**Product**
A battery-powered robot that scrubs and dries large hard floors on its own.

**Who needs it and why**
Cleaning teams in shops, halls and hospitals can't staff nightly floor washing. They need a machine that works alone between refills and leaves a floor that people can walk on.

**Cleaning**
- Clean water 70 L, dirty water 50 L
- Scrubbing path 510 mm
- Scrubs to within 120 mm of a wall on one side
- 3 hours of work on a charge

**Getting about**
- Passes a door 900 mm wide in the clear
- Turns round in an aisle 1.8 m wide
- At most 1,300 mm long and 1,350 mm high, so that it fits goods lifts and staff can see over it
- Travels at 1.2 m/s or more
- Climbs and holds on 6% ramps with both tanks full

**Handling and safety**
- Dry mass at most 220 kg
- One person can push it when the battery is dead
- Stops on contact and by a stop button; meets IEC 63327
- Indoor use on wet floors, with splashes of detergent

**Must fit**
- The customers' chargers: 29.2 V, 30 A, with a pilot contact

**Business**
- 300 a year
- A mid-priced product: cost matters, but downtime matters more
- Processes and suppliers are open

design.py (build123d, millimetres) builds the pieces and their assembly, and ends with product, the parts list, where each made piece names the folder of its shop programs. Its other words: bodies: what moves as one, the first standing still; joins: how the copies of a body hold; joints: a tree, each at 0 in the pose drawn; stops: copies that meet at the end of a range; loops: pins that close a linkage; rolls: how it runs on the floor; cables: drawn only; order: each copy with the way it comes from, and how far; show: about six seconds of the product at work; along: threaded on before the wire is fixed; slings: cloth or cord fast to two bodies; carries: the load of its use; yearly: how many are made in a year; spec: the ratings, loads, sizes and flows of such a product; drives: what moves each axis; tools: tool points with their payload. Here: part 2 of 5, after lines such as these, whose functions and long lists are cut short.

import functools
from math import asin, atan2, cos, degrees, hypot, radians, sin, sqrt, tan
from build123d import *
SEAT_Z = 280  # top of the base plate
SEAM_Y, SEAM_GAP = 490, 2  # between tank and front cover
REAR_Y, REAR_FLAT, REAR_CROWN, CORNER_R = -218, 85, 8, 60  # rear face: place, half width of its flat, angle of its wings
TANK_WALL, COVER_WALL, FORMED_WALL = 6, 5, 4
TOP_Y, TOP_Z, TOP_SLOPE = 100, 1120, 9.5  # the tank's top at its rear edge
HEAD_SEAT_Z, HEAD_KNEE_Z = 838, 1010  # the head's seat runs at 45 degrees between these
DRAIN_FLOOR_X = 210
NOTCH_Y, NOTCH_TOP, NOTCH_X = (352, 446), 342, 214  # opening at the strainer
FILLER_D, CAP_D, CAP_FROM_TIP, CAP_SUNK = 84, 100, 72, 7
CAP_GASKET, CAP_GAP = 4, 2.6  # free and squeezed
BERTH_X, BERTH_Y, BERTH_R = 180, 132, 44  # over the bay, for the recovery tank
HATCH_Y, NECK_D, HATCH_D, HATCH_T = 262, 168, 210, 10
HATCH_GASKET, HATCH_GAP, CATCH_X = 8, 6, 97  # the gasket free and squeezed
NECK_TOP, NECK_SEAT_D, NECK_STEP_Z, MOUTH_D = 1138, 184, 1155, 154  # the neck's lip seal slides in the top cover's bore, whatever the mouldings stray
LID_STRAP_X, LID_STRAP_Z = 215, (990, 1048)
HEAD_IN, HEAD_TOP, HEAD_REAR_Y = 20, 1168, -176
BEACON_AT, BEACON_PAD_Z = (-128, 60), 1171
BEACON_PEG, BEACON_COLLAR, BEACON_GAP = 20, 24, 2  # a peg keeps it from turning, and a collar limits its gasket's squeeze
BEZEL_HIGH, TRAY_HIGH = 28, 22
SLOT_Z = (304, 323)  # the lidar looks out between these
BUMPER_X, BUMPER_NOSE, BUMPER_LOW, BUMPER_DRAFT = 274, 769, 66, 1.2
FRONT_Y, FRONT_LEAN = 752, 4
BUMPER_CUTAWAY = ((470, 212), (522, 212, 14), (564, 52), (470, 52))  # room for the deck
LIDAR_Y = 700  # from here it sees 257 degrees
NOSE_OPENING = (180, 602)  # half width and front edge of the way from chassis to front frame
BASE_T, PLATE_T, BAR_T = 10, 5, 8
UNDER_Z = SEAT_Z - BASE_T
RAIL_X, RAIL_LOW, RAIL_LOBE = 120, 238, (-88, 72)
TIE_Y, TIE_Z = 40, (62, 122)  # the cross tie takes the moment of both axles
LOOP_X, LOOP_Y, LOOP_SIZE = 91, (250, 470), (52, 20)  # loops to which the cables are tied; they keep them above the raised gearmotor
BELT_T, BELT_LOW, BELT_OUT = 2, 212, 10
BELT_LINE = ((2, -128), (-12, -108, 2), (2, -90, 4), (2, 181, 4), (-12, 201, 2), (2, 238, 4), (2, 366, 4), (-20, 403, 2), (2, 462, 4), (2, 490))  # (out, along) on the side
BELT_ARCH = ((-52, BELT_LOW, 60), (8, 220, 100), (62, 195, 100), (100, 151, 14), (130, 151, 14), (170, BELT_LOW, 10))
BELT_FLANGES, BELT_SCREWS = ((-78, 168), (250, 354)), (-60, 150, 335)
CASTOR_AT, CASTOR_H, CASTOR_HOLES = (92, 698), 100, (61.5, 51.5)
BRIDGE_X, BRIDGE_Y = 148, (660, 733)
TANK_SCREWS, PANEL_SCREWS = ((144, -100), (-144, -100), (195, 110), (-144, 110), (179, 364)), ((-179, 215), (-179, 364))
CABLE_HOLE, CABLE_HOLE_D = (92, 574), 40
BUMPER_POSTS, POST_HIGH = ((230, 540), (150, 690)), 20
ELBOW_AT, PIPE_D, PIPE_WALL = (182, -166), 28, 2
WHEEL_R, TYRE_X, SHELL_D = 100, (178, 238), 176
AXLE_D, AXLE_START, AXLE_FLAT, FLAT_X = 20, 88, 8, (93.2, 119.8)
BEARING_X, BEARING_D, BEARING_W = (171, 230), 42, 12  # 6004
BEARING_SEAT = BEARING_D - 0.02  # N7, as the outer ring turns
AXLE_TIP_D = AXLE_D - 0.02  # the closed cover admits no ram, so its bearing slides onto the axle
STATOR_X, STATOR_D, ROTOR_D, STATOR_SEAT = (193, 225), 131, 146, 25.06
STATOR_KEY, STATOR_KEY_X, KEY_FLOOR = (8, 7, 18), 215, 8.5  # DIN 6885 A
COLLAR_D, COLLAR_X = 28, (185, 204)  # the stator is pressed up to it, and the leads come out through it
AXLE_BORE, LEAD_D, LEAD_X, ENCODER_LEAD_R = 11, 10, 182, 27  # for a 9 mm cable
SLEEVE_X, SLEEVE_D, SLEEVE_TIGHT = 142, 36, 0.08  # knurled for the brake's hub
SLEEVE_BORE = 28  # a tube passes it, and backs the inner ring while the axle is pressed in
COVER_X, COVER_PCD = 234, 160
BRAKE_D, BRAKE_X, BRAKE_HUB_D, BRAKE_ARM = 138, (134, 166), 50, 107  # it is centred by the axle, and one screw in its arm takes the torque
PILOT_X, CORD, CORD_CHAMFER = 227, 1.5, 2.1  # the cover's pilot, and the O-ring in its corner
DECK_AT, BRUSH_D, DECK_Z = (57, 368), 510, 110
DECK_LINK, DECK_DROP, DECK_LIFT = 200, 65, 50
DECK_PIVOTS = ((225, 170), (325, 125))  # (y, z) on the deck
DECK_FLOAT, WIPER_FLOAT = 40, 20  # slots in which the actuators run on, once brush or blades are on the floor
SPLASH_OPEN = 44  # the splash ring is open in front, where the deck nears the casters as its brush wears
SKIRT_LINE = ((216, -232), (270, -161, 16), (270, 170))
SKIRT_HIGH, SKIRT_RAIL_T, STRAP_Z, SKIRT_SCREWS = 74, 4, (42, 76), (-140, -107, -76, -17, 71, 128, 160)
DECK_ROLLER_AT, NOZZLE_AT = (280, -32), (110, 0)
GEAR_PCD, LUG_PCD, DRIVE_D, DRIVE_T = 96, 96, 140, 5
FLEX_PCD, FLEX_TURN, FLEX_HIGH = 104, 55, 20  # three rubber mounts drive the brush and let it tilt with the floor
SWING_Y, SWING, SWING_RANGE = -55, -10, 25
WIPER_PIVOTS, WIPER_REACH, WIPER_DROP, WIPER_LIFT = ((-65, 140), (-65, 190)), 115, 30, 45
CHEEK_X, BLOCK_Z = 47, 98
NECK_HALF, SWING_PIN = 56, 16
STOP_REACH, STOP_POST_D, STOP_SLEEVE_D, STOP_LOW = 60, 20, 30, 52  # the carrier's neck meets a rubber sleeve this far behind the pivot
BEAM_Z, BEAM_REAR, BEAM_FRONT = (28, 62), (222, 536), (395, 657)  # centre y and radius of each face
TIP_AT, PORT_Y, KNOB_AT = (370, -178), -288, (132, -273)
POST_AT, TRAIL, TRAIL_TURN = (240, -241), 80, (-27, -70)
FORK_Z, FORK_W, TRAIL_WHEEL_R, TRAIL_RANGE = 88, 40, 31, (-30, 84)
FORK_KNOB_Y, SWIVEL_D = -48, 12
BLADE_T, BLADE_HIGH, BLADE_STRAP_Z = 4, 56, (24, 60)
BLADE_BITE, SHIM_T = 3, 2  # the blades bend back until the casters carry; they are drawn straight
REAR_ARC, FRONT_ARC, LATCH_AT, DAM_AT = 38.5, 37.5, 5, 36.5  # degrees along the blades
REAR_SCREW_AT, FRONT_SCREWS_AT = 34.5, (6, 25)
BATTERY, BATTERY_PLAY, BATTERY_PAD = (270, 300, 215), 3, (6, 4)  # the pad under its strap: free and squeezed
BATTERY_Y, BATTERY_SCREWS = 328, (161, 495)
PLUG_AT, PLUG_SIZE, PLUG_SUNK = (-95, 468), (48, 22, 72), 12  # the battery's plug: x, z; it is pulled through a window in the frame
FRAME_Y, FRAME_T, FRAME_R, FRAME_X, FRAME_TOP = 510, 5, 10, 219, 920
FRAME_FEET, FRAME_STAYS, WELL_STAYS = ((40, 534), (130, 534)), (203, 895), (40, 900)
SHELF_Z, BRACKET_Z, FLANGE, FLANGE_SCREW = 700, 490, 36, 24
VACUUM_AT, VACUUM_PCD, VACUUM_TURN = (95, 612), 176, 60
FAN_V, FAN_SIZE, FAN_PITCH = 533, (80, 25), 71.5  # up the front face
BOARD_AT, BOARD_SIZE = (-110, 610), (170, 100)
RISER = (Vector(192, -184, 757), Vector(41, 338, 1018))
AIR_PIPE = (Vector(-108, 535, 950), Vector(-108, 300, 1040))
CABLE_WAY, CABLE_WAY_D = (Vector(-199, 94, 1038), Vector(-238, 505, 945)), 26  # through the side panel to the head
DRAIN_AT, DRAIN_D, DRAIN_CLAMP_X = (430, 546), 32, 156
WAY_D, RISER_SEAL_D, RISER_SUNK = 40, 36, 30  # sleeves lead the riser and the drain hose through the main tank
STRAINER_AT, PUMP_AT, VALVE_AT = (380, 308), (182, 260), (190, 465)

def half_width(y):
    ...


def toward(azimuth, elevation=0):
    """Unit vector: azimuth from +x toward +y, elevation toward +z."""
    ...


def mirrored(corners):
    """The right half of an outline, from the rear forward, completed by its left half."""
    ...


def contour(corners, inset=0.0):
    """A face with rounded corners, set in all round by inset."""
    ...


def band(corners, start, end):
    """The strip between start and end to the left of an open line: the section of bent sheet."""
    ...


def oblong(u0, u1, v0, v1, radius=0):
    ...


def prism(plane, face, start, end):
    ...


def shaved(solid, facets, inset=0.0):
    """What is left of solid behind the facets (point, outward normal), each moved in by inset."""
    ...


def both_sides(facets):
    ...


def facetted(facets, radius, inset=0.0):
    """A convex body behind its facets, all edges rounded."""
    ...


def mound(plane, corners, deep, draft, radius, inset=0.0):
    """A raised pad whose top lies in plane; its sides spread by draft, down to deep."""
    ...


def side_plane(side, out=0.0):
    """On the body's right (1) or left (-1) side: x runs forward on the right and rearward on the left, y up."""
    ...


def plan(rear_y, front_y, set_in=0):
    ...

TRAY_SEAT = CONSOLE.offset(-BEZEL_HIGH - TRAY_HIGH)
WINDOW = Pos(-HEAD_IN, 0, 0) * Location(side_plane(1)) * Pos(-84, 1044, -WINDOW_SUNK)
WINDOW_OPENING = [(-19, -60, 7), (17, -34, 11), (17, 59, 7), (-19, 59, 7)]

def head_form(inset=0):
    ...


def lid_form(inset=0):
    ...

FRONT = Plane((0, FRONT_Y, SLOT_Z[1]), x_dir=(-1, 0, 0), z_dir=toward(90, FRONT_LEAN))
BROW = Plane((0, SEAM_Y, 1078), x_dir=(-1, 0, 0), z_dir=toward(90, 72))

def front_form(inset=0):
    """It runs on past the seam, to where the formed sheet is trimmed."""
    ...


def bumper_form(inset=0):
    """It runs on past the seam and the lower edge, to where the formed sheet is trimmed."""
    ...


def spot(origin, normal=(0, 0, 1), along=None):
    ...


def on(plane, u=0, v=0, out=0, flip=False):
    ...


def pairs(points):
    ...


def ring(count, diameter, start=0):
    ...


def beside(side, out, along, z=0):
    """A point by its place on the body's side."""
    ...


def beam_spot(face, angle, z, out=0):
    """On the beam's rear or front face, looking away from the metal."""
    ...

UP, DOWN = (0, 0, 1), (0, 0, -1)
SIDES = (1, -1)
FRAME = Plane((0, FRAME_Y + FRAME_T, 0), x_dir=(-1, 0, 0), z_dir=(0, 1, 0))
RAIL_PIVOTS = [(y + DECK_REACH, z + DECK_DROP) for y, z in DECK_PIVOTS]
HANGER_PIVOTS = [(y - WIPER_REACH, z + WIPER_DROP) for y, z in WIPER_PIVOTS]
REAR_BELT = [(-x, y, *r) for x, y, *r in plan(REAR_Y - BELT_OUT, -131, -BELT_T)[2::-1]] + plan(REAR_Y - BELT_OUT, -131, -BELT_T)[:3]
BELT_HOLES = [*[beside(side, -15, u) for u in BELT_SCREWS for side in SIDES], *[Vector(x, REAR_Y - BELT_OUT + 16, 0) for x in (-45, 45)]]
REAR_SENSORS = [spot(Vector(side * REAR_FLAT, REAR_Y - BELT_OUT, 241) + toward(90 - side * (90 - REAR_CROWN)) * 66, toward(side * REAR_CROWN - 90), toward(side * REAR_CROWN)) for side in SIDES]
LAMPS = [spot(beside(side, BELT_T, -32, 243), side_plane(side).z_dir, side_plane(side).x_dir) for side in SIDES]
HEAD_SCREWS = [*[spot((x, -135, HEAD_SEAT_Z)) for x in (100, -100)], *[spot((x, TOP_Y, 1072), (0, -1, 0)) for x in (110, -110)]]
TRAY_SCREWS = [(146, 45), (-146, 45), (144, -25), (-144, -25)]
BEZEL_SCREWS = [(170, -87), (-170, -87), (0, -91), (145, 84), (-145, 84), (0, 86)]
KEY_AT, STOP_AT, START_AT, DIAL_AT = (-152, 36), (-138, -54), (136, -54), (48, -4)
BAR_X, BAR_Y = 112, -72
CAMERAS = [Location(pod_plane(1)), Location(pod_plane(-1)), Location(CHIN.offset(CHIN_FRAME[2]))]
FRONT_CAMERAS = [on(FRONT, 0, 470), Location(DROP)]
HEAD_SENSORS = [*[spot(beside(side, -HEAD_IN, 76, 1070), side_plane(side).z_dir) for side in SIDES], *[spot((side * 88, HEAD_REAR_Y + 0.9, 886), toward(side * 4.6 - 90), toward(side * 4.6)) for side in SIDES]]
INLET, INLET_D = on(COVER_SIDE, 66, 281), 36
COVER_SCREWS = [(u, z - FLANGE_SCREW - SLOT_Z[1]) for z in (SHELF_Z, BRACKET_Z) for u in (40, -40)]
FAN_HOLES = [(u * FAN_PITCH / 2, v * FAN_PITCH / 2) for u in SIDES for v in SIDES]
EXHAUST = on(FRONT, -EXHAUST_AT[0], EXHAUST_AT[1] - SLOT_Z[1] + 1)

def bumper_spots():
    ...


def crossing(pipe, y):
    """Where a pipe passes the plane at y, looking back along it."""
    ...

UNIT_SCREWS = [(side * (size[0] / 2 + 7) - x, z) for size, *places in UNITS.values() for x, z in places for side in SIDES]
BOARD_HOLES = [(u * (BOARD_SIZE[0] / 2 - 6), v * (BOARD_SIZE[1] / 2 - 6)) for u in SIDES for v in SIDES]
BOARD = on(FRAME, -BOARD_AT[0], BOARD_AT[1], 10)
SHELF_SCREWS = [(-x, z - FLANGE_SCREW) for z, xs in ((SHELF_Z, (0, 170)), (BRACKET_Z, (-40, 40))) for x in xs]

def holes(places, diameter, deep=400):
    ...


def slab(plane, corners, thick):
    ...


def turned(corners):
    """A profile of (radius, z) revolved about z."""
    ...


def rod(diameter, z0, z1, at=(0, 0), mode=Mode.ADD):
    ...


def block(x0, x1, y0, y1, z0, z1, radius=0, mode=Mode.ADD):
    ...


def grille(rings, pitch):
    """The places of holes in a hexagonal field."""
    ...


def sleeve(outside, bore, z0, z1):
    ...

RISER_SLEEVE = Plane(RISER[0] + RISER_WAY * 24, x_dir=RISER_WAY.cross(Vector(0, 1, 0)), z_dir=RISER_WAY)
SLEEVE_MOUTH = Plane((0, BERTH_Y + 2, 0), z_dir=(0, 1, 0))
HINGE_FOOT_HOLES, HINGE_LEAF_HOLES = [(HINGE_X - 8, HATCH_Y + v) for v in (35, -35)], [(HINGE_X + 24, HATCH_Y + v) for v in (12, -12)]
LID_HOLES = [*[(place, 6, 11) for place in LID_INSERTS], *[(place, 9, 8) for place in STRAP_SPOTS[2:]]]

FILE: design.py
def make_top_cover():
    with BuildPart() as lid:
        add(lid_form())
        add(lid_form(COVER_WALL), mode=Mode.SUBTRACT)
        for place, diameter, deep in LID_HOLES:
            holes([place], diameter, deep)
    return lid.part


def make_lid_strap():
    half = (LID_STRAP_Z[1] - LID_STRAP_Z[0]) / 2
    with BuildPart() as strap:
        block(-half - 12, half + 10, -12, 12, 0, 3, 5)
        holes([(half, 0)], 6.6)
        with BuildSketch():
            with Locations((-half, 0)):
                SlotCenterToCenter(4, 6.6)  # takes up what the mouldings stray
        extrude(amount=3, mode=Mode.SUBTRACT)
    return strap.part


CAMERA_WINDOW, CAMERA_SCREW_X = oblong(-50, 50, -8, 8, 4), 59
CONSOLE_OPENING = oblong(-125, 125, -62, 74, 16)
HEAD_HOLES = [*[(place * Pos(0, 0, 4) * Rot(180, 0, 0), 6.6, 6) for place in HEAD_SCREWS], *[(on(TRAY_SEAT, u, v), 9, 7) for u, v in TRAY_SCREWS],
              *[(spot((side * BAR_X, BAR_Y, HEAD_TOP)), 6.6, 7) for side in SIDES], (spot((*BEACON_AT, BEACON_PAD_Z)), 16.5, 7), (spot((BEACON_AT[0] + BEACON_PEG, BEACON_AT[1], BEACON_PAD_Z)), 4.2, 7),
              *[(place, 24, 9) for place in HEAD_SENSORS], (crossing(CABLE_WAY[::-1], TOP_Y - 4), CABLE_WAY_D, 10),
              *[(spot((side * BAR_X, BAR_Y, HEAD_SEAT_Z + 10), DOWN), 22, 14) for side in SIDES],  # for a driver to the grab bar's screws
              *[(place * Pos(side * CAMERA_SCREW_X, 0, 0), 1.7, 7) for place in CAMERAS for side in SIDES]]


def make_head():
    with BuildPart() as head:
        add(head_form())
        add(head_form(COVER_WALL), mode=Mode.SUBTRACT)
        add(prism(TRAY_SEAT, contour(CONSOLE_OPENING), -8, 1), mode=Mode.SUBTRACT)
        add(prism(Plane(WINDOW), contour(WINDOW_OPENING), -7, 1), mode=Mode.SUBTRACT)
        for place in CAMERAS:
            add(prism(Plane(place), contour(CAMERA_WINDOW), -7, 1), mode=Mode.SUBTRACT)
        for place, diameter, deep in HEAD_HOLES:
            holes([place], diameter, deep)
    return head.part


NOSE_WAY = oblong(-NOSE_OPENING[0], NOSE_OPENING[0], 440, NOSE_OPENING[1], 20)
FIN_AT = (0, -52)
FRONT_HOLES = [*[(on(FRONT, u, v), 5.5, 6) for u, v in COVER_SCREWS], *[(place * Pos(side * CAMERA_SCREW_X, 0, 0), 1.7, 7) for place in FRONT_CAMERAS for side in SIDES],
               *[(INLET * Pos(0, v, 0), 4.5, 6) for v in (38, -38)], (on(BROW, *FIN_AT), 10, 6), (INLET, INLET_D, 6),
               *[(EXHAUST * Pos(at), 7, 6) for at in grille(2, 9.5)], *[(on(FRONT, u, FAN_V + v), 8, 6) for u, v in grille(3, 11)],
               *[(on(FRONT, u, FAN_V + v), 4.5, 6) for u, v in FAN_HOLES]]


def make_front_cover():
    with BuildPart() as cover:
        add(front_form().split(Plane.XZ.offset(-SEAM_Y - SEAM_GAP), Keep.BOTTOM))
        add(front_form(FORMED_WALL), mode=Mode.SUBTRACT)
        add(prism(Plane.XY, contour(NOSE_WAY), SLOT_Z[0], SLOT_Z[1] + 14), mode=Mode.SUBTRACT)
        for place in FRONT_CAMERAS:
            add(prism(Plane(place), contour(CAMERA_WINDOW), -7, 1), mode=Mode.SUBTRACT)
        for place, diameter, deep in FRONT_HOLES:
            holes([place], diameter, deep)
    return cover.part


BUMPER_HOLES = [*[(spot((x, y, SLOT_Z[0])), 6.6, 6) for x, y in pairs(BUMPER_POSTS)], *[(place, 20, 7) for place in bumper_spots()]]
LIDAR_HOLE_D = 80


def make_bumper_housing():
    with BuildPart() as housing:
        add(bumper_form().split(Plane.XZ.offset(-SEAM_Y - SEAM_GAP), Keep.BOTTOM))
        split(bisect_by=Plane.XY.offset(BUMPER_LOW))
        add(bumper_form(FORMED_WALL), mode=Mode.SUBTRACT)
        add(prism(Plane.YZ, contour(BUMPER_CUTAWAY), -300, 300), mode=Mode.SUBTRACT)
        add(prism(Plane.XY, contour(NOSE_WAY), SLOT_Z[0] - 8, SLOT_Z[1]), mode=Mode.SUBTRACT)
        holes([(0, LIDAR_Y, SLOT_Z[0])], LIDAR_HOLE_D, 6)
        for place, diameter, deep in BUMPER_HOLES:
            holes([place], diameter, deep)
    return housing.part


def make_hatch():
    with BuildPart() as hatch:
        r = HATCH_D / 2
        turned([(0, 0), (r, 0), (r, HATCH_T - 2), (r - 2, HATCH_T), (r - 28, HATCH_T), (r - 32, 6), (0, 6)])
        holes([(x, y - HATCH_Y, 6) for x, y in HINGE_LEAF_HOLES], 3.4)
    return hatch.part


def make_hatch_gasket():
    return sleeve(MOUTH_D + 22, MOUTH_D - 2, 0, HATCH_GASKET)


def make_cap_gasket():
    return sleeve(CAP_D, FILLER_D - 2, 0, CAP_GASKET)


def make_beacon_gasket():
    with BuildPart() as gasket:
        rod(60, 0, 3)
        holes([(0, 0)], BEACON_COLLAR)
        holes([(BEACON_PEG, 0)], 4)
    return gasket.part


MOULDED_WALL, GLAZING_GAP = 3, 2
LUG_HALF, LUG_TOP, LUG_RAMP = 9, -CAP_GAP - TANK_WALL, 1.6


def taper(at, z0, d0, z1, d1, mode=Mode.ADD):
    with Locations((*at, (z0 + z1) / 2)):
        Cone(d0 / 2, d1 / 2, z1 - z0, mode=mode)


def cap_grip(inset=0):
    r = FILLER_D / 2 - 5
    return facetted([((0, 0, 9), UP), ((0, 0, LUG_TOP - 8), DOWN), *both_sides([((6.5, 0, 0), toward(0, 4))]), *[((0, side * r, 0), toward(side * 90, 12)) for side in SIDES],
                     *[((0, side * 15, 9), toward(side * 90, 80)) for side in SIDES]], 3.6, inset)


def make_fill_cap():
    r, plug, low = CAP_D / 2, FILLER_D / 2 - 0.5, LUG_TOP - MOULDED_WALL
    with BuildPart() as cap:
        turned([(0, low), (plug - 0.3, low), (plug, 0), (r, 0), (r - 0.3, 3.5, 2.5), (plug - 2.5, 4, 2), (plug - 3.2, LUG_TOP, 1.5), (0, LUG_TOP)])
        add(cap_grip().split(Plane.XY.offset(low)))
        add(cap_grip(MOULDED_WALL), mode=Mode.SUBTRACT)
        lug = contour(mirrored([(LUG_HALF, low), (LUG_HALF, LUG_TOP - LUG_RAMP), (3, LUG_TOP)]))
        for side in SIDES:  # twist lugs, whose ramps squeeze the gasket
            extrude(Plane.XZ.offset(-side * (plug - 2)) * lug, 6.5, (0, side, 0))
        holes([(18, 0, LUG_TOP)], 2, 4)  # vent
    return cap.part


TRAY_FLOOR, TRAY_DRAFT = oblong(-192, 192, -105, 108, 23), 13
DIAL_SEAT, DIAL_D = Plane((194, *DIAL_AT), x_dir=(0, 1, 0), z_dir=toward(0, 2)), 24


def tray_form(inset=0):
    return mound(Plane.XY.rotated((180, 0, 0)), TRAY_FLOOR, TRAY_HIGH + inset, TRAY_DRAFT, 8, inset)


def make_console_tray():
    with BuildPart() as tray:
        add(tray_form())
        add(tray_form(MOULDED_WALL), mode=Mode.SUBTRACT)
        for at in BEZEL_SCREWS:
            taper(at, 2, 9.5, TRAY_HIGH, 8.5)
            taper(at, MOULDED_WALL, 3, TRAY_HIGH, 3.4, Mode.SUBTRACT)
        holes([(*at, 0) for at in TRAY_SCREWS], 6.6, 4)
        extrude(contour(CONSOLE_OPENING), 4, UP, mode=Mode.SUBTRACT)
    return tray.part


def bezel_form(inset=0):
    y, low = DIAL_AT[0], -BEZEL_HIGH - inset
    with BuildPart() as bezel:
        add(mound(Plane.XY, oblong(-184, 184, -100, 97, 18), -low, 18, 7, inset))
        for side in SIDES:  # raised hand rests
            add(mound(Plane.XY.offset(4), oblong(*sorted((side * 160, side * 176)), -66, 8, 6), 6 + inset, 30, 3, inset))
        hump = prism(Plane.YZ, contour([(y - 24, -60), (y + 24, -60), (y + 21.5, 18, 20), (y - 21.5, 18, 20)], inset), 150, 210)  # round the dial
        add(shaved(hump, [(DIAL_SEAT.origin, DIAL_SEAT.z_dir), ((166, 0, 0), toward(180, 3)), ((0, 0, low - inset), DOWN)], inset))
    return bezel.part


def screw_wells(outside):
    """Their outside, or their bore."""
    with BuildPart() as wells:
        for at in BEZEL_SCREWS:
            if outside:
                taper(at, -BEZEL_HIGH, 15, 0, 17)
            else:
                taper(at, MOULDED_WALL - BEZEL_HIGH, 10, 5, 12.2)
    return wells.part


def make_console_bezel():
    with BuildPart() as bezel:
        add(bezel_form())
        add(bezel_form(MOULDED_WALL).cut(screw_wells(True)), mode=Mode.SUBTRACT)
        add(screw_wells(False), mode=Mode.SUBTRACT)
        holes([(*at, -BEZEL_HIGH) for at in BEZEL_SCREWS], 4.6, 4)
        holes([Location(DIAL_SEAT)], DIAL_D, 4)
        block(-98, 98, -72, 68, -4, 1, 3, Mode.SUBTRACT)
        holes([(*at, 0) for at in (KEY_AT, STOP_AT, START_AT)], 16.4, 4)
    return bezel.part


BAR_HIGH, BAR_END = 45, 130


def bar_form(inset=0):
    return facetted([((0, 0, BAR_HIGH), UP), ((0, 0, -20), DOWN), *[((0, side * 15, 0), toward(side * 90, 3)) for side in SIDES], *both_sides([((BAR_END, 0, 0), toward(0, 6))])], 9, inset)


BAR_ARCH = mirrored([(BAR_X - 11, -10), (BAR_X - 15, 24, 10)])


def make_grab_bar():
    with BuildPart() as bar:
        add(bar_form().split(Plane.XY))
        add(bar_form(MOULDED_WALL), mode=Mode.SUBTRACT)
        extrude(Plane.XZ * contour(BAR_ARCH), 20, both=True, mode=Mode.SUBTRACT)
        for side in SIDES:
            taper((side * BAR_X, 0), 0, 11, BAR_HIGH - 2, 12)
            taper((side * BAR_X, 0), 0, 5.1, BAR_HIGH - MOULDED_WALL, 4.3, Mode.SUBTRACT)
    return bar.part


def make_hand_pad():
    with BuildPart() as pad:
        block(-7, 7, -66, 66, 0, 3, 6)
    return pad.part


def make_side_window():
    with BuildPart() as window:
        extrude(contour(WINDOW_OPENING, -3), 1, UP)
        extrude(contour(WINDOW_OPENING, GLAZING_GAP), COVER_WALL, DOWN)
    return window.part


def make_visor():
    with BuildPart() as visor:
        slab(Plane.XY, mirrored([(105, -72, 25), (140, 62, 25)]), 6)
    return visor.part


FIN_LEAN = Rot(-14, 0, 0)  # the fin is drawn along its pull
FIN_EYE = spot((0, -56, 28), toward(-90, -12))


def fin_form(inset=0):
    sides = both_sides([((29, 0, 0), Vector(1, 0, 0) + toward(90, 104) * 0.035)])
    back = [((0, -62, 56), toward(90, 76)), ((0, -24, 46), toward(90, 64)), ((0, 10, 29), toward(90, 54)), ((0, 44, 0), toward(90, 20))]
    return FIN_LEAN * facetted([(FIN_EYE.position, FIN_EYE.z_axis.direction), *back, *sides, ((0, 0, -15), DOWN)], 4, inset)


def make_camera_fin():
    with BuildPart() as fin:
        add(fin_form().split(Plane(FIN_LEAN)))
        add(fin_form(MOULDED_WALL), mode=Mode.SUBTRACT)
        holes([FIN_LEAN * FIN_EYE], 16, 5)
    return fin.part


def pod_form(inset=0):
    return mound(Plane.XY.offset(9), oblong(-25, 25, -18, 18, 17), 9 + inset, 35, 3, inset)


def make_sensor_pod():
    with BuildPart() as shell:
        add(pod_form())
        add(pod_form(MOULDED_WALL), mode=Mode.SUBTRACT)
        holes([(0, 0, 0)], 21.5)
    return shell.part


AIR_PIPE_LONG = round((AIR_PIPE[1] - AIR_PIPE[0]).length)
RISER_LONG = round((RISER[1] - RISER[0]).length)
PEG_HOLE = spot((0, -PIPE_D / 2, -8), (0, -1, 0))  # from a pipe's end; the float valve or the basket snaps into it


def pegged_pipe(long):
    with BuildPart() as pipe:
        add(sleeve(PIPE_D, PIPE_D - 2 * PIPE_WALL, 0, long))
        holes([Pos(0, 0, long) * PEG_HOLE], 4.2, 4)
    return pipe.part


def make_riser_pipe():
    return pegged_pipe(RISER_LONG)


def make_air_pipe():
    return pegged_pipe(AIR_PIPE_LONG)


def make_drain_pipe():
    return sleeve(PIPE_D, PIPE_D - 2 * PIPE_WALL, 0, 48)


def make_riser_sleeve():  # its outer end is the collar round the suction hose
    with BuildPart() as pipe:
        add(sleeve(WAY_D, WAY_D - 2 * PIPE_WALL, 0, 400))
        split(bisect_by=Plane(RISER_SLEEVE.location.inverse() * SLEEVE_MOUTH.location), keep=Keep.BOTTOM)
    return pipe.part


def make_drain_sleeve():
    return sleeve(WAY_D, WAY_D - 2 * PIPE_WALL, 0, DRAIN_FLOOR_X - BERTH_X + 8)


# ---- Chassis ----
LIDAR_HOLES = [(x, LIDAR_Y + y) for x, y in ring(2, 96)]
PUMP_HOLES, VALVE_HOLES = [(PUMP_AT[0], PUMP_AT[1] + v) for v in (75, -75)], [(VALVE_AT[0], VALVE_AT[1] + v) for v in (28, -28)]
WATER_HOLE, WATER_HOLE_D = (NOTCH_X + 21, STRAINER_AT[0]), 16


def make_base_plate():
    flank = [(beside(1, out - 3, u).X, beside(1, out - 3, u).Y, 3) for out, u, *_ in BELT_LINE[:-1]]
    outline = mirrored([*plan(REAR_Y - BELT_OUT + 3, 0, 1)[:2], *flank, (half_width(486) - 1, 486), (260, 494), (260, 668, 100), (98, 752, 300)])
    with BuildPart() as plate:
        slab(Plane.XY.offset(UNDER_Z), outline, BASE_T)
        for points, diameter in ((TANK_SCREWS + PANEL_SCREWS, 12), (pairs([CABLE_HOLE]), CABLE_HOLE_D + 6), ([ELBOW_AT], PIPE_D + 0.5), ([WATER_HOLE], WATER_HOLE_D),
                                 ([(p.X, p.Y) for p in BELT_HOLES] + PUMP_HOLES + VALVE_HOLES + LIDAR_HOLES, 5),
                                 (pairs(BUMPER_POSTS) + pairs(FRAME_FEET) + [(0, y) for y in BATTERY_SCREWS], 6)):
            holes([(x, y, SEAT_Z) for x, y in points], diameter)
    return plate.part


BLOCK_SCREWS, CAP_SCREW_Y = [(14, 127), (-14, 127)], 22
BRAKE_SCREW = (0, WHEEL_R + BRAKE_ARM)


def make_rail():
    ((y1, z1), (y2, z2)), (rear, front) = RAIL_PIVOTS, RAIL_LOBE
    outline = [(-190, UNDER_Z), (-190, 255, 5), (-150, RAIL_LOW, 20), (rear, RAIL_LOW, 20), (rear, WHEEL_R - front, 80), (front, WHEEL_R - front, 70), (front, RAIL_LOW, 20),
               (y1 - 45, RAIL_LOW, 20), (y1 - 14, z1 - 18, 16), (y2 - 45, z1 - 18, 20), (y2 - 16, z2 - 18, 16), (y2 + 18, z2 - 18, 16), (y2 + 50, RAIL_LOW, 20), (655, RAIL_LOW, 5), (655, UNDER_Z)]
    with BuildPart() as rail:
        slab(Plane.XY, outline, BAR_T)
        holes([(0, WHEEL_R)], AXLE_D + 0.5)
        holes(RAIL_PIVOTS, 8)
        holes(BLOCK_SCREWS, 9)
        holes([BRAKE_SCREW], 6)
        holes(WIPER_PIVOTS, 18)  # the lift block's screws and their driver pass here
    return rail.part


def make_cross_tie():
    with BuildPart() as tie:
        block(-RAIL_X, RAIL_X, *TIE_Z, 0, BAR_T)
    return tie.part


def make_hanger():
    (y, low), _ = HANGER_PIVOTS
    with BuildPart() as hanger:
        slab(Plane.XY, [(y - 16, UNDER_Z), (y - 16, low - 16, 14), (y + 16, low - 16, 14), (y + 40, UNDER_Z)], BAR_T)
        holes(HANGER_PIVOTS, 8)
    return hanger.part


CASTOR_SCREWS = [(side * CASTOR_AT[0] + u * CASTOR_HOLES[0] / 2, CASTOR_AT[1] + v * CASTOR_HOLES[1] / 2) for side in SIDES for u in SIDES for v in SIDES]


def make_castor_bridge():
    with BuildPart() as bridge:
        section = band([(-BRIDGE_X, UNDER_Z), (-BRIDGE_X, CASTOR_H, 18), (BRIDGE_X, CASTOR_H, 18), (BRIDGE_X, UNDER_Z)], 0, BAR_T)
        extrude(Plane.XZ.offset(-BRIDGE_Y[0]) * section, BRIDGE_Y[1] - BRIDGE_Y[0], (0, 1, 0))
        holes([(x, y, CASTOR_H) for x, y in CASTOR_SCREWS], 8, BAR_T + 1)
    return bridge.part


CLEVIS_PIN_Z, CLEVIS_W, CLEVIS_TOP, CLEVIS_BAR = 25, 27, 36, (3, 25)


def stirrup(wide, high):
    """A U of flat bar, open toward +z."""
    w, (thick, broad) = wide / 2, CLEVIS_BAR
    extrude(Plane.XZ * band([(-w, high), (-w, 0, 2 * thick), (w, 0, 2 * thick), (w, high)], 0, thick), broad / 2, both=True)


def make_cable_loop():
    with BuildPart() as loop:
        stirrup(*LOOP_SIZE)
    return loop.part


def make_clevis():
    with BuildPart() as clevis:
        stirrup(CLEVIS_W, CLEVIS_TOP)
        holes([spot((0, 0, CLEVIS_PIN_Z), (1, 0, 0))], 8.2)
    return clevis.part

def slotted_lug(slot):
    """The pin, at the origin, pulls on the slot's rear end."""
    rear, front, top = -CLEVIS_BAR[1] / 2, slot + CLEVIS_BAR[1] / 2, CLEVIS_TOP - CLEVIS_PIN_Z
    with BuildPart() as lug:
        slab(Plane.XY, [(rear, -CLEVIS_PIN_Z), (front, -CLEVIS_PIN_Z), (front, top, 10), (rear, top, 10)], CLEVIS_BAR[0])
        with BuildSketch():
            with Locations((slot / 2, 0)):
                SlotCenterToCenter(slot, 10.2)
        extrude(amount=CLEVIS_BAR[0], mode=Mode.SUBTRACT)
    return lug.part


def make_float_lug():
    return slotted_lug(WIPER_FLOAT)


def make_deck_float_lug():
    return slotted_lug(DECK_FLOAT)


def make_clevis_pin():
    with BuildPart() as pin:
        r, groove = 4, -CLEVIS_W - 0.4
        turned([(0, 3), (6, 3), (6.5, 2.5), (6.5, 0), (r, 0), (r, groove), (3.5, groove), (3.5, groove - 0.95), (r, groove - 0.95), (r, groove - 3), (r - 0.5, groove - 3.5), (0, groove - 3.5)])
    return pin.part


def belt_flange(plane, start, end):
    """The lip that turns in under the base plate; plane's x points outward from the belt's face."""
    extrude(plane.offset(start) * band([(0, UNDER_Z - 5), (0, UNDER_Z, 4), (-26, UNDER_Z)], 0, BELT_T), end - start, plane.z_dir)


def make_right_belt():
    wall = side_plane(1)
    with BuildPart() as belt:
        line = [(beside(1, out, u).X, beside(1, out, u).Y, *r) for out, u, *r in BELT_LINE]
        extrude(Plane.XY.offset(140) * band(line, 0, BELT_T), UNDER_Z - 4 - 140, UP)
        extrude(wall * contour([(-200, 130), (600, 130), (600, BELT_LOW), *BELT_ARCH[::-1], (-200, BELT_LOW)]), 60, both=True, mode=Mode.SUBTRACT)
        for start, end in BELT_FLANGES:
            belt_flange(Plane(beside(1, BELT_T, 0), x_dir=wall.z_dir, z_dir=-wall.x_dir), -end, -start)
        holes([(p.X, p.Y, UNDER_Z) for p in BELT_HOLES[:6:2]], 5.5, 3)
        holes(LAMPS[:1], 10, 3)
    return belt.part


def make_left_belt():
    return mirror(make_right_belt(), Plane.YZ)


def make_rear_belt():
    with BuildPart() as belt:
        extrude(Plane.XY.offset(BELT_LOW) * band(REAR_BELT, 0, BELT_T), UNDER_Z - 4 - BELT_LOW, UP)
        belt_flange(Plane((0, REAR_Y - BELT_OUT, 0), x_dir=(0, -1, 0), z_dir=(-1, 0, 0)), -58, 58)
        holes([(p.X, p.Y, UNDER_Z) for p in BELT_HOLES[6:]], 5.5, 3)
        holes(REAR_SENSORS, 20, 3)
    return belt.part


def make_battery_tray():
    w, (rear, front) = BATTERY[0] / 2 + BATTERY_PLAY + 2, BATTERY_SCREWS
    with BuildPart() as tray:
        extrude(Plane.XZ.offset(8 - rear) * band([(-w, 30), (-w, 0, 4), (w, 0, 4), (w, 30)], 0, 2), front - rear + 18, (0, 1, 0))
        extrude(contour(mirrored([(w - 26, rear - 8), (w - 26, rear + 12, 4), (w + 1, rear + 12), (w + 1, front + 10)])), 31, UP, mode=Mode.INTERSECT)  # clear of the bay's corners
        holes([(0, y, 0) for y in BATTERY_SCREWS], 6.6, 3)
        for x in (-70, 70):
            block(x - 40, x + 40, BATTERY_Y - 100, BATTERY_Y + 100, -1, 3, 20, Mode.SUBTRACT)
    return tray.part


def make_battery_strap():
    rear, front, top = BATTERY_Y - BATTERY[1] / 2 - 2, BATTERY_Y + BATTERY[1] / 2 + 2, BATTERY[2] + BATTERY_PAD[1]
    with BuildPart() as strap:
        line = [(BATTERY_SCREWS[0] - 8, 0), (rear, 0, 4), (rear, top, 2), (front, top, 2), (front, 0, 4), (BATTERY_SCREWS[1] + 10, 0)]
        extrude(Plane.YZ * band(line, 0, 2), 25, both=True)
        holes([(0, y, 0) for y in BATTERY_SCREWS], 6.6, 3)
    return strap.part


def make_battery_pad():
    with BuildPart() as pad:
        block(-25, 25, -130, 130, 0, BATTERY_PAD[0])
    return pad.part


def make_front_frame():
    neck, x, web = NOSE_OPENING[0] - 8, FRAME_X - FRAME_R, FRAME.offset(-FRAME_T)
    with BuildPart() as frame:
        slab(web, mirrored([(neck, SEAT_Z + FRAME_R), (neck, 338, 6), (x, 338), (x, FRAME_TOP)]), FRAME_T)
        extrude(Plane.YZ * band([(FRAME_Y, SEAT_Z + FRAME_R + 2), (FRAME_Y, SEAT_Z, FRAME_R), (FRAME_Y + FLANGE, SEAT_Z)], 0, FRAME_T), neck, both=True)
        for side in SIDES:
            line = [(side * (x - 2), FRAME_Y), (side * FRAME_X, FRAME_Y, FRAME_R), (side * FRAME_X, FRAME_Y + FLANGE)]
            extrude(Plane.XY.offset(338) * band(line[::side], 0, FRAME_T), FRAME_TOP - 338, UP)
        holes([(px, y, SEAT_Z) for px, y in pairs(FRAME_FEET)], 6.6, 6)
        holes([on(FRAME, u, z) for u, z in pairs([FRAME_STAYS])], 7, 6)
        for u, z in pairs([WELL_STAYS]):  # slots, for what the recovery tank's height strays
            add(prism(FRAME, contour(oblong(u - 3.3, u + 3.3, z - 8, z + 8, 3.3)), -FRAME_T, 0), mode=Mode.SUBTRACT)
        add(prism(FRAME, contour(oblong(-PLUG_AT[0] - 35, -PLUG_AT[0] + 35, PLUG_AT[1] - 20, PLUG_AT[1] + 20, 6)), -FRAME_T, 0), mode=Mode.SUBTRACT)
        holes([on(FRAME, -DRAIN_CLAMP_X, DRAIN_AT[1] - DRAIN_D / 2 - 6)], 18, 6)  # for a driver to the drain hose's clamp
        holes([on(FRAME, *at) for at in UNIT_SCREWS], 5, 6)
        holes([on(FRAME, *at) for at in SHELF_SCREWS], 5.5, 6)
        holes([BOARD * Pos(u, v, -10) for u, v in BOARD_HOLES], 3, 6)
    return frame.part


def bracket_line(z):
    """Up behind the front cover, back at height z, and down the frame."""
    inside = FRONT.offset(-FORMED_WALL)
    y = lambda height: inside.origin.Y - (height - inside.origin.Z) * tan(radians(FRONT_LEAN))
    return [(y(z - FLANGE), z - FLANGE), (y(z), z, FRAME_R), (FRAME_Y + FRAME_T, z, FRAME_R), (FRAME_Y + FRAME_T, z - FLANGE)]


def make_cover_bracket():
    with BuildPart() as bracket:
        extrude(Plane.YZ * band(bracket_line(BRACKET_Z), 0, FRAME_T), 55, both=True)
        holes([on(FRAME, *at) for at in SHELF_SCREWS[2:]], 5, 6)
        holes([on(FRONT, *at, -FORMED_WALL) for at in COVER_SCREWS[2:]], 5, 6)
    return bracket.part


VACUUM_FEET = [(VACUUM_AT[0] + x, VACUUM_AT[1] + y) for x, y in ring(3, VACUUM_PCD, VACUUM_TURN)]


def make_vacuum_shelf():
    with BuildPart() as shelf:
        extrude(Plane.YZ.offset(-55) * band(bracket_line(SHELF_Z), 0, FRAME_T), 250, (1, 0, 0))
        outline = [(-15, 500), (195, 500), (195, 672, 10), (140, 703, 10), (55, 703, 3), (55, 760), (-55, 760), (-55, 600, 10), (-15, 560, 10)]
        extrude(Plane.XY.offset(SHELF_Z - 40) * contour(outline), 50, UP, mode=Mode.INTERSECT)
        holes([(*VACUUM_AT, SHELF_Z)], 104, 6)
        holes([(x, y, SHELF_Z) for x, y in VACUUM_FEET], 6.6, 6)
        holes([on(FRAME, *at) for at in SHELF_SCREWS[:2]], 5, 6)
        holes([on(FRONT, *at, -FORMED_WALL) for at in COVER_SCREWS[:2]], 5, 6)
    return shelf.part


def make_control_board():
    with BuildPart() as board:
        block(-BOARD_SIZE[0] / 2, BOARD_SIZE[0] / 2, -BOARD_SIZE[1] / 2, BOARD_SIZE[1] / 2, 0, 1.6)
        holes(BOARD_HOLES, 3.2)
    return board.part


# ---- Hub drive ----
AXLE_END = BEARING_X[1] + BEARING_W
LEAD_WAY = spot((-COLLAR_D / 2, 0, LEAD_X + COLLAR_D / 2), (-1, 0, 1))


def key_outline():
    """On the floor of the stator key's pocket."""
    return Plane((KEY_FLOOR, 0, STATOR_KEY_X), x_dir=UP, z_dir=(1, 0, 0)) * contour(oblong(-STATOR_KEY[2] / 2, STATOR_KEY[2] / 2, -STATOR_KEY[0] / 2, STATOR_KEY[0] / 2, STATOR_KEY[0] / 2))


def make_axle():
    r, tip, seat, start = AXLE_D / 2, AXLE_TIP_D / 2, STATOR_SEAT / 2, BEARING_X[0] + BEARING_W
    with BuildPart() as axle:
        turned([(0, AXLE_START), (r - 1, AXLE_START), (r, AXLE_START + 1), (r, start), (seat - 0.5, start), (seat, start + 0.5), (seat, COLLAR_X[0]),
                (COLLAR_D / 2, COLLAR_X[0]), (COLLAR_D / 2, COLLAR_X[1]), (seat, COLLAR_X[1]), (seat, BEARING_X[1] - 0.5), (seat - 0.5, BEARING_X[1]), (tip, BEARING_X[1]), (tip, AXLE_END - 0.8), (tip - 0.8, AXLE_END), (0, AXLE_END)])
        block(AXLE_FLAT, 20, -15, 15, *FLAT_X, mode=Mode.SUBTRACT)  # the cap lies in it
        rod(AXLE_BORE, AXLE_START, LEAD_X + 5, mode=Mode.SUBTRACT)  # for the leads
        holes([LEAD_WAY], LEAD_D, 19)
        extrude(key_outline(), 6, (1, 0, 0), mode=Mode.SUBTRACT)
    return axle.part


def make_wheel_shell():
    r, sleeve_r, web = SHELL_D / 2, (SLEEVE_D + SLEEVE_TIGHT) / 2, BEARING_X[0] + BEARING_W
    with BuildPart() as shell:
        turned([(15.5, SLEEVE_X), (sleeve_r - 0.5, SLEEVE_X), (sleeve_r, SLEEVE_X + 0.5), (sleeve_r, web - 16), (r - 2, web - 16), (r, web - 14), (r, COVER_X - 0.5), (r - 0.5, COVER_X),
                (ROTOR_D / 2 + CORD_CHAMFER, COVER_X), (ROTOR_D / 2, COVER_X - CORD_CHAMFER), (ROTOR_D / 2, STATOR_X[0]), (ROTOR_D / 2 - 3, STATOR_X[0]), (ROTOR_D / 2 - 3, web), (BEARING_SEAT / 2 + 0.5, web), (BEARING_SEAT / 2, web - 0.5),
                (BEARING_SEAT / 2, BEARING_X[0]), (17, BEARING_X[0]), (17, BEARING_X[0] - 1), (SLEEVE_BORE / 2, BEARING_X[0] - 1), (SLEEVE_BORE / 2, SLEEVE_X + 7), (15, SLEEVE_X + 7), (15, SLEEVE_X + 0.5)])
        holes([(x, y, COVER_X) for x, y in ring(8, COVER_PCD, 22.5)], 5, 14)
    return shell.part


def make_wheel_cover():
    r, pilot, z = SHELL_D / 2 - 0.2, ROTOR_D / 2 - 0.03, BEARING_X[1]
    with BuildPart() as cover:
        turned([(0, AXLE_END + 2), (17, AXLE_END + 2), (17, AXLE_END), (BEARING_SEAT / 2, AXLE_END), (BEARING_SEAT / 2, z + 2), (BEARING_SEAT / 2 + 0.5, z + 1.5), (32.05, z + 1.5), (32.05, z), (pilot - 5, z), (pilot - 5, PILOT_X), (pilot - 0.5, PILOT_X), (pilot, PILOT_X + 0.5),
                (pilot, COVER_X), (r, COVER_X), (r, COVER_X + 3), (r - 1, COVER_X + 4), (68, COVER_X + 4), (63, COVER_X + 10), (30, COVER_X + 11), (28, COVER_X + 18), (26, COVER_X + 20), (0, COVER_X + 20)])
        holes([(x, y, COVER_X) for x, y in ring(8, COVER_PCD, 22.5)], 5.5, 5)
    return cover.part


BLOCK_X, BLOCK_HALF, BLOCK_LOW, BLOCK_TOP, CAP_T = AXLE_START + 5, 32, WHEEL_R - AXLE_FLAT + 0.5, 140, 15


def make_axle_block():
    with BuildPart() as seat:
        block(-BLOCK_HALF, BLOCK_HALF, BLOCK_LOW, BLOCK_TOP, 0, RAIL_X - BLOCK_X)
        holes([(0, WHEEL_R)], AXLE_D + 0.1)
        holes(BLOCK_SCREWS, 8)
        holes([spot((side * CAP_SCREW_Y, BLOCK_LOW, (RAIL_X - BLOCK_X) / 2), (0, -1, 0)) for side in SIDES], 8, 23)
    return seat.part


def make_axle_cap():
    with BuildPart() as cap:
        block(-13, 13, -35, 35, 0, CAP_T, 5)
        holes([(0, side * CAP_SCREW_Y) for side in SIDES], 9)
    return cap.part


# ---- Links and deck ----
def link(length):
    with BuildPart() as bar:
        with BuildSketch():
            with Locations((length / 2, 0)):
                SlotCenterToCenter(length, 28)
        extrude(amount=BAR_T)
        holes([(0, 0), (length, 0)], 12)
    return bar.part


def make_deck_link():
    return link(DECK_LINK)


def make_wiper_link():
    return link(hypot(WIPER_REACH, WIPER_DROP))


def make_deck_plate():
    x, y = DECK_ROLLER_AT
    right = [(75, -266, 150), (172, -213, 20), (200, -213, 8), (217, -236, 3), (273, -162, 18), (273, y - 26, 6), (x + 14, y - 12, 10), (x + 14, y + 12, 10), (273, y + 26, 6), (273, 172, 10), (204, 172, 10), (108, 266, 240)]
    left = [(-u, v, r) for u, v, r in right if abs(v - y) > 30][::-1]
    with BuildPart() as plate:
        slab(Plane.XY.offset(DECK_Z - PLATE_T), right + left, PLATE_T)
        for points, diameter in (([(0, 0)], 50), (ring(4, GEAR_PCD, 45), 9), ([DECK_ROLLER_AT], 8), ([NOZZLE_AT], 10)):
            holes([(*at, DECK_Z) for at in points], diameter)
    return plate.part


def make_splash_ring():
    with BuildPart() as guard:
        revolve(Plane.XZ * contour(oblong(BRUSH_D / 2 + 4, BRUSH_D / 2 + 6, 50, DECK_Z - PLATE_T)), Axis.Z, 360 - SPLASH_OPEN)
    return guard.part


def skirt_spots(out=0):
    (x0, y0), (x1, y1, _), _ = SKIRT_LINE
    slant = Vector(y1 - y0, x0 - x1).normalized()
    return [*[spot((x1 + out, y, 60), (1, 0, 0)) for y in SKIRT_SCREWS], spot(Vector(x0 * 0.7 + x1 * 0.3, y0 * 0.7 + y1 * 0.3, 60) + slant * out, slant)]


def make_right_skirt_rail():
    with BuildPart() as rail:
        extrude(Plane.XY.offset(48) * band(SKIRT_LINE, 0, SKIRT_RAIL_T), DECK_Z - PLATE_T - 48, UP)
        holes(skirt_spots(), 4, 5)
    return rail.part


def make_right_skirt():
    with BuildPart() as skirt:
        extrude(band(SKIRT_LINE, -BLADE_T, 0), SKIRT_HIGH, UP)
        holes(skirt_spots(), 4.5, 5)
    return skirt.part


def make_right_skirt_strap():
    with BuildPart() as strap:
        extrude(Plane.XY.offset(STRAP_Z[0]) * band(SKIRT_LINE, -BLADE_T - 2, -BLADE_T), STRAP_Z[1] - STRAP_Z[0], UP)
        face = Plane.YZ.offset(SKIRT_LINE[1][0] + BLADE_T)
        for y in (-100, 110):  # lifting tabs
            slab(face, [(y - 11, STRAP_Z[1] - 2), (y + 11, STRAP_Z[1] - 2), (y + 11, 118, 5), (y - 11, 118, 5)], 2)
            extrude(face * contour(oblong(y - 4, y + 4, 88, 110, 3)), 3, both=True, mode=Mode.SUBTRACT)
        holes(skirt_spots(BLADE_T), 4.5, 3)
    return strap.part


def make_left_skirt_rail():
    return mirror(make_right_skirt_rail(), Plane.YZ)


def make_left_skirt():
    return mirror(make_right_skirt(), Plane.YZ)


def make_left_skirt_strap():
    return mirror(make_right_skirt_strap(), Plane.YZ)


def make_deck_lug():
    (y0, z0), (y1, z1) = DECK_PIVOTS
    with BuildPart() as lug:
        slab(Plane.XY, [(y0 - 30, DECK_Z), (y1 + 22, DECK_Z), (y1 + 16, z1 + 14, 14), (y0 + 10, z0 + 15, 14), (y0 - 16, z0 + 15, 14)], BAR_T)
        holes(DECK_PIVOTS, 8)
    return lug.part


BRUSH_TOP, SHAFT_END, HUB_TOP = 56, 70, 100
FLEX_Z, FLEX_MOUNTS = BRUSH_TOP + DRIVE_T + FLEX_HIGH, ring(3, FLEX_PCD, FLEX_TURN)
KEY_W, KEYWAY_TO = 6, 12.8  # DIN 6885


def make_brush_hub():
    with BuildPart() as hub:
        turned([(15.5, BRUSH_TOP + 1), (19, BRUSH_TOP + 1), (19.9, BRUSH_TOP + 2), (19.9, FLEX_Z + DRIVE_T), (23, FLEX_Z + DRIVE_T), (23, HUB_TOP - 1), (22, HUB_TOP), (10.5, HUB_TOP), (10.02, HUB_TOP - 0.5), (10.02, SHAFT_END - 0.5), (15, SHAFT_END - 0.5), (15, BRUSH_TOP + 1.5)])
        block(0, KEYWAY_TO, -KEY_W / 2, KEY_W / 2, BRUSH_TOP, HUB_TOP, mode=Mode.SUBTRACT)
    return hub.part


def make_drive_flange():
    with BuildPart() as flange:
        with BuildSketch():
            Circle(32)
            with PolarLocations(FLEX_PCD / 4, 3, FLEX_TURN):
                SlotCenterToCenter(FLEX_PCD / 2, 30)
            fillet([v for v in vertices() if abs(hypot(v.X, v.Y) - 32) < 0.01], 8)
        extrude(amount=DRIVE_T)
        holes([(0, 0)], 40)
        holes(FLEX_MOUNTS, 9)
    return flange.part


LUG_TURN, LUG_HEAD = 20, 5  # driven counterclockwise, the plate holds the lugs at the closed ends of its keyholes
CLIP_SEATS, CLIP_SCREWS, CLIP_T = [Rot(0, 0, 120 * k) * Pos(LUG_PCD / 2, 0, DRIVE_T) * Rot(0, 0, 90) for k in range(3)], (-23, -33), 0.8


def arc_slot(radius, start, end, width):
    """A slot about the origin, between two angles."""
    at = lambda angle, out=0: toward(angle) * (radius + out)
    half, middle = width / 2, (start + end) / 2
    return Face(Wire([Edge.make_three_point_arc(*points) for points in (
        (at(start, half), at(middle, half), at(end, half)), (at(end, half), at(end) + toward(end + 90) * half, at(end, -half)),
        (at(end, -half), at(middle, -half), at(start, -half)), (at(start, -half), at(start) + toward(start - 90) * half, at(start, half)))]))


def make_drive_plate():
    with BuildPart() as plate:
        rod(DRIVE_D, 0, DRIVE_T)
        holes([(0, 0)], 41)  # it rocks on the hub's end
        holes(FLEX_MOUNTS, 8)
        for k in range(3):  # keyholes
            extrude(arc_slot(LUG_PCD / 2, 120 * k, 120 * k + LUG_TURN, 10.5), 6, both=True, mode=Mode.SUBTRACT)
        holes(ring(3, LUG_PCD, LUG_TURN), 19)
        holes([seat * Pos(u, 0) for seat in CLIP_SEATS for u in CLIP_SCREWS], 4)
    return plate.part


def make_lug_clip():
    """It reaches over a lug, at the origin, and its nose drops in behind the lug's head."""
    inner, outer, high = 4 * CLIP_T, 5 * CLIP_T, LUG_HEAD + 1
    line = [(-39, 0), (-17, 0, outer), (high - 17, high, inner), (8, high, inner), (12.5, high - 4.5, outer), (17, high)]
    with BuildPart() as clip:
        extrude(Plane.XZ * band(line, 0, CLIP_T), 7, both=True)
        holes([(u, 0) for u in CLIP_SCREWS], 4.5, 2)
    return clip.part


def make_roller():
    with BuildPart() as roller:
        turned([(5.15, 0.5), (13, 0.5), (13, 11), (33, 11), (35, 13), (35, 33), (33, 35), (24, 35), (22, 32), (11, 32), (11, 29.5), (5.15, 29.5)])
    return roller.part


STOP_POST = Vector(NECK_HALF + STOP_SLEEVE_D / 2, -STOP_REACH).rotate(Axis.Z, SWING_RANGE) + Vector(0, SWING_Y)
STOP_POSTS = pairs([(STOP_POST.X, STOP_POST.Y)])


def make_lift_floor():
    with BuildPart() as floor:
        slab(Plane.XY.offset(BLOCK_Z), mirrored([(108, -98, 18), (108, -61, 18), (40, 23, 8)]), BAR_T)
        holes([(0, SWING_Y, BLOCK_Z)], 12)
        holes([(*at, BLOCK_Z) for at in STOP_POSTS], STOP_POST_D + 0.3)
    return floor.part


def make_stop_post():
    with BuildPart() as post:
        rod(STOP_POST_D, 0, BLOCK_Z + BAR_T - STOP_LOW)
    return post.part


def make_lift_cheek():
    _, (y, top) = WIPER_PIVOTS
    with BuildPart() as cheek:
        slab(Plane.XY, [(y - 17, BLOCK_Z + BAR_T), (y + 21, BLOCK_Z + BAR_T), (y + 15, top + 15, 13), (y - 15, top + 15, 13)], BAR_T)
        holes(WIPER_PIVOTS, 8)
    return cheek.part


def make_carrier():
    outline = mirrored([(0, PORT_Y + 32), (29, PORT_Y + 32, 20), (29, -308, 4), (100, -301, 200), (168, -282, 14), (168, -235, 20), (NECK_HALF, -165, 60), (NECK_HALF, SWING_Y + NECK_HALF, 50)][1:])
    with BuildPart() as carrier:
        slab(Plane.XY.offset(BEAM_Z[1]), outline, PLATE_T)
        holes([(0, SWING_Y, BEAM_Z[1])], 26.3)
        holes([(x, y, BEAM_Z[1]) for x, y in pairs([KNOB_AT])], 11)
    return carrier.part


HUB_Z = (BLOCK_Z - 38.5, BLOCK_Z - 1.5)


def make_swing_hub():
    (low, top), bore = HUB_Z, SWING_PIN / 2 + 1
    with BuildPart() as hub:
        turned([(bore + 0.5, low), (12.5, low), (13, low + 0.5), (13, BEAM_Z[1] + PLATE_T), (17, BEAM_Z[1] + PLATE_T), (17, top - 1), (16, top), (bore + 0.5, top), (bore, top - 0.5), (bore, low + 0.5)])
    return hub.part


def beam_outline():
    (rear_y, rear_r), (front_y, front_r) = BEAM_REAR, BEAM_FRONT
    reach = Vector(TIP_AT) - Vector(0, front_y)
    touch = reach.normalized() * front_r + Vector(0, front_y)  # where a tip's round runs into the front face
    with BuildSketch() as outline:
        with Locations((0, rear_y)):
            Circle(rear_r)
        with Locations((0, front_y)):
            Circle(front_r, mode=Mode.SUBTRACT)
        add(contour(mirrored([(TIP_AT[0], -400), TIP_AT, (touch.X, touch.Y), (0, front_y)])), mode=Mode.INTERSECT)
        for side in SIDES:
            with Locations((side * TIP_AT[0], TIP_AT[1])):
                Circle(reach.length - front_r)
        fillet([v for v in outline.vertices() if 300 < abs(v.X) < touch.X - 5 and v.Y < touch.Y - 5], 8)
    return outline.sketch


CHANNEL_DEEP, CHANNEL_W, CHANNEL_ARC = 8, 18, 19


def channel_outline():
    radius = 590
    return Pos(0, PORT_Y + radius) * arc_slot(radius, -90 - CHANNEL_ARC, CHANNEL_ARC - 90, CHANNEL_W)


BLADE_SCREWS = [*[(BEAM_REAR, side * REAR_SCREW_AT) for side in SIDES], *[(BEAM_FRONT, side * a) for a in FRONT_SCREWS_AT for side in SIDES]]
BLADE_SCREW_Z = 46


def make_beam():
    low, top = BEAM_Z
    with BuildPart() as beam:
        extrude(Pos(0, 0, low) * beam_outline(), top - low, UP)
        extrude(Pos(0, 0, low) * channel_outline(), CHANNEL_DEEP, UP, mode=Mode.SUBTRACT)  # suction channel
        holes([(0, PORT_Y, top)], PIPE_D)
        holes([(x, y, top) for x, y in pairs([KNOB_AT])], 10, 21)
        holes([(x, y, top) for x, y in pairs([POST_AT, TIP_AT])], 8, 21)
        holes([beam_spot(face, angle, BLADE_SCREW_Z) for face, angle in BLADE_SCREWS], 5, 15)
    return beam.part


def curved_strip(face, start, end, z0, z1, out, thick):
    """Sheet that lies on one of the beam's faces, with the holes for its screws."""
    centre_y, radius = face
    way = 1 if face == BEAM_REAR else -1
    with BuildPart() as strip:
        section = Plane((0, centre_y, 0), x_dir=toward(start - 90), z_dir=toward(start - 180)) * contour(oblong(*sorted((radius + way * out, radius + way * (out + thick))), z0, z1))
        revolve(section, Axis((0, centre_y, 0), UP), end - start)
        holes([beam_spot(face, angle, BLADE_SCREW_Z, out) for side, angle in BLADE_SCREWS if side == face and start < angle < end], 5.5, 6)
    return strip.part


def make_rear_blade():
    return curved_strip(BEAM_REAR, -REAR_ARC, REAR_ARC, 0, BLADE_HIGH, 0, BLADE_T)


def make_front_blade():
    with BuildPart() as blade:
        add(curved_strip(BEAM_FRONT, -FRONT_ARC, FRONT_ARC, 0, BLADE_HIGH, 0, BLADE_T))
        with Locations(*[beam_spot(BEAM_FRONT, 7 * k + 3.5, 0) for k in range(-4, 4)]):  # slits that let the water in
            Box(6, 20, 12, mode=Mode.SUBTRACT)
    return blade.part


DAM = (27, 22, 12)  # across the beam, high, thick


def make_end_dam():  # closes the room between the blades at a tip
    with BuildPart() as dam:
        block(0, DAM[0], -DAM[1], 0, -DAM[2] / 2, DAM[2] / 2)
    return dam.part


def make_front_strap():
    return curved_strip(BEAM_FRONT, -30, 30, *BLADE_STRAP_Z, BLADE_T, 1.5)


def rear_strap(start, end, notches):
    with BuildPart() as strap:
        add(curved_strip(BEAM_REAR, start, end, *BLADE_STRAP_Z, BLADE_T, 1.5))
        with Locations(*[beam_spot(BEAM_REAR, angle, BLADE_STRAP_Z[0]) for angle in notches]):
            Box(16, 10, 16, mode=Mode.SUBTRACT)
        if end < LATCH_AT:
            with Locations(beam_spot(BEAM_REAR, LATCH_AT - 2, 43)):  # for the latch's hook
                Box(6, 14, 16, mode=Mode.SUBTRACT)
    return strap.part


def make_left_strap():
    return rear_strap(-REAR_ARC + 0.5, LATCH_AT - 0.8, (-17, -31, -36.5))


def make_right_strap():
    return rear_strap(LATCH_AT + 0.2, REAR_ARC - 0.5, (17, 31, 36.5))


def make_spigot():
    r, top = PIPE_D / 2, BEAM_Z[1]
    with BuildPart() as spigot:
        turned([(12, top - 16), (r - 0.6, top - 16), (r - 0.04, top - 15), (r - 0.04, top), (26, top), (26, top + 4), (22, top + 10), (r, top + 10), (r, top + 44), (r - 1, top + 46), (12, top + 46)])
    return spigot.part


FORK_T = 2
FORK_LOW, TRAIL_AXLE_Z = FORK_Z - FORK_T, TRAIL_WHEEL_R + BLADE_BITE
SWIVEL_LOW, POST_TOP = FORK_Z - 21, FORK_Z + 1.1


def make_castor_post():
    r, low = SWIVEL_D / 2 - 0.03, BEAM_Z[1] + SHIM_T
    with BuildPart() as post:
        turned([(4.25, low), (12, low), (12, SWIVEL_LOW - 1.1), (r, SWIVEL_LOW - 1.1), (r, POST_TOP - 0.4), (r - 0.4, POST_TOP), (4.25, POST_TOP)])
    return post.part


def make_fork_hub():  # its two bushes take the caster's tilting moment
    bore = SWIVEL_D / 2 + 1
    with BuildPart() as hub:
        turned([(bore + 0.4, SWIVEL_LOW), (10.5, SWIVEL_LOW), (11, SWIVEL_LOW + 0.5), (11, FORK_LOW), (9.9, FORK_LOW), (9.9, FORK_Z), (bore + 0.4, FORK_Z), (bore, FORK_Z - 0.4), (bore, SWIVEL_LOW + 0.4)])
    return hub.part


LIP = Plane((0, -TRAIL - 6, FORK_Z), x_dir=(1, 0, 0), z_dir=toward(-90, 45))


def make_castor_fork():
    """Its swivel is at the origin, and it trails toward -y."""
    w = FORK_W / 2
    with BuildPart() as fork:
        extrude(Plane.XZ.offset(-14) * band([(w, 18), (w, FORK_Z, 2 * FORK_T), (-w, FORK_Z, 2 * FORK_T), (-w, 18)], 0, FORK_T), TRAIL + 32, (0, -1, 0))
        leg = [(14, FORK_Z + 1), (14, 75, 4), (-62, 64, 8), (11 - TRAIL, 20, 8), (-11 - TRAIL, 20, 8), (-TRAIL - 16, 66, 8), (-TRAIL, 78), (-TRAIL, FORK_Z + 1)]
        extrude(Plane.YZ * contour(leg), w + 1, both=True, mode=Mode.INTERSECT)
        tip = LIP.from_local_coords((0, -24, 0))
        extrude(Plane.YZ * band([(0, FORK_Z), (LIP.origin.Y, FORK_Z, 2 * FORK_T), (tip.Y, tip.Z)], 0, FORK_T), w - 6, both=True)
        holes([(0, 0, FORK_Z)], 20, 4)
        holes([(0, FORK_KNOB_Y, FORK_Z)], 5.5, 4)
        holes([spot((0, -TRAIL, TRAIL_AXLE_Z), (1, 0, 0))], 8.2)
    return fork.part


PITCH = {3: 0.5, 4: 0.7, 5: 0.8, 6: 1, 8: 1.25, 10: 1.5, 12: 1.75, 16: 1}
TIGHT, BARB = 0.06, 0.5  # oversize of a part that is pressed in; how far a snap-in part reaches behind its panel
WASHER_T = 1.6
CAP_HEADS = {3: (5.5, 2.5), 5: (8.5, 4), 6: (10, 5), 8: (13, 6)}  # ISO 4762: head, key
BUTTON_HEADS = {4: (7.6, 2.2, 2.5), 5: (9.5, 2.75, 3), 6: (10.5, 3.3, 4), 8: (14, 4.4, 5)}  # ISO 7380: head, height, key
PAN_HEADS = {2.2: (4.2, 1.8), 4.2: (8, 3.4), 6.3: (12, 5.2)}  # ISO 7049
SHOULDER_HEADS = {6: (10, 4.5, 5, 9.5, 3), 8: (13, 5.5, 6, 11, 4), 10: (16, 7, 8, 13, 5), 16: (24, 11, 12, 18, 8)}  # ISO 7379: head, height, thread, its length, key


def hexagon(across, z0, z1, mode=Mode.ADD):
    extrude(Plane.XY.offset(z0) * contour(ring(6, across / cos(radians(30)))), z1 - z0, UP, mode=mode)


def shank(d, length):
    return [(0, -length), (0.4 * d, -length), (d / 2, 0.1 * d - length), (d / 2, 0)]


@functools.cache
def make_cap_screw(d, length):
    head, key = CAP_HEADS[d]
    with BuildPart() as screw:
        turned([*shank(d, length), (head / 2, 0), (head / 2, 0.9 * d), (head / 2 - 0.1 * d, d), (0, d)])
        hexagon(key, 0.45 * d, d, Mode.SUBTRACT)
    return screw.part


@functools.cache
def make_button_screw(d, length):
    head, high, key = BUTTON_HEADS[d]
    with BuildPart() as screw:
        turned([*shank(d, length), (head / 2, 0), (head / 2, 0.2 * high), (0.39 * head, 0.65 * high), (0.24 * head, high), (0, high)])
        hexagon(key, 0.35 * high, high, Mode.SUBTRACT)
    return screw.part
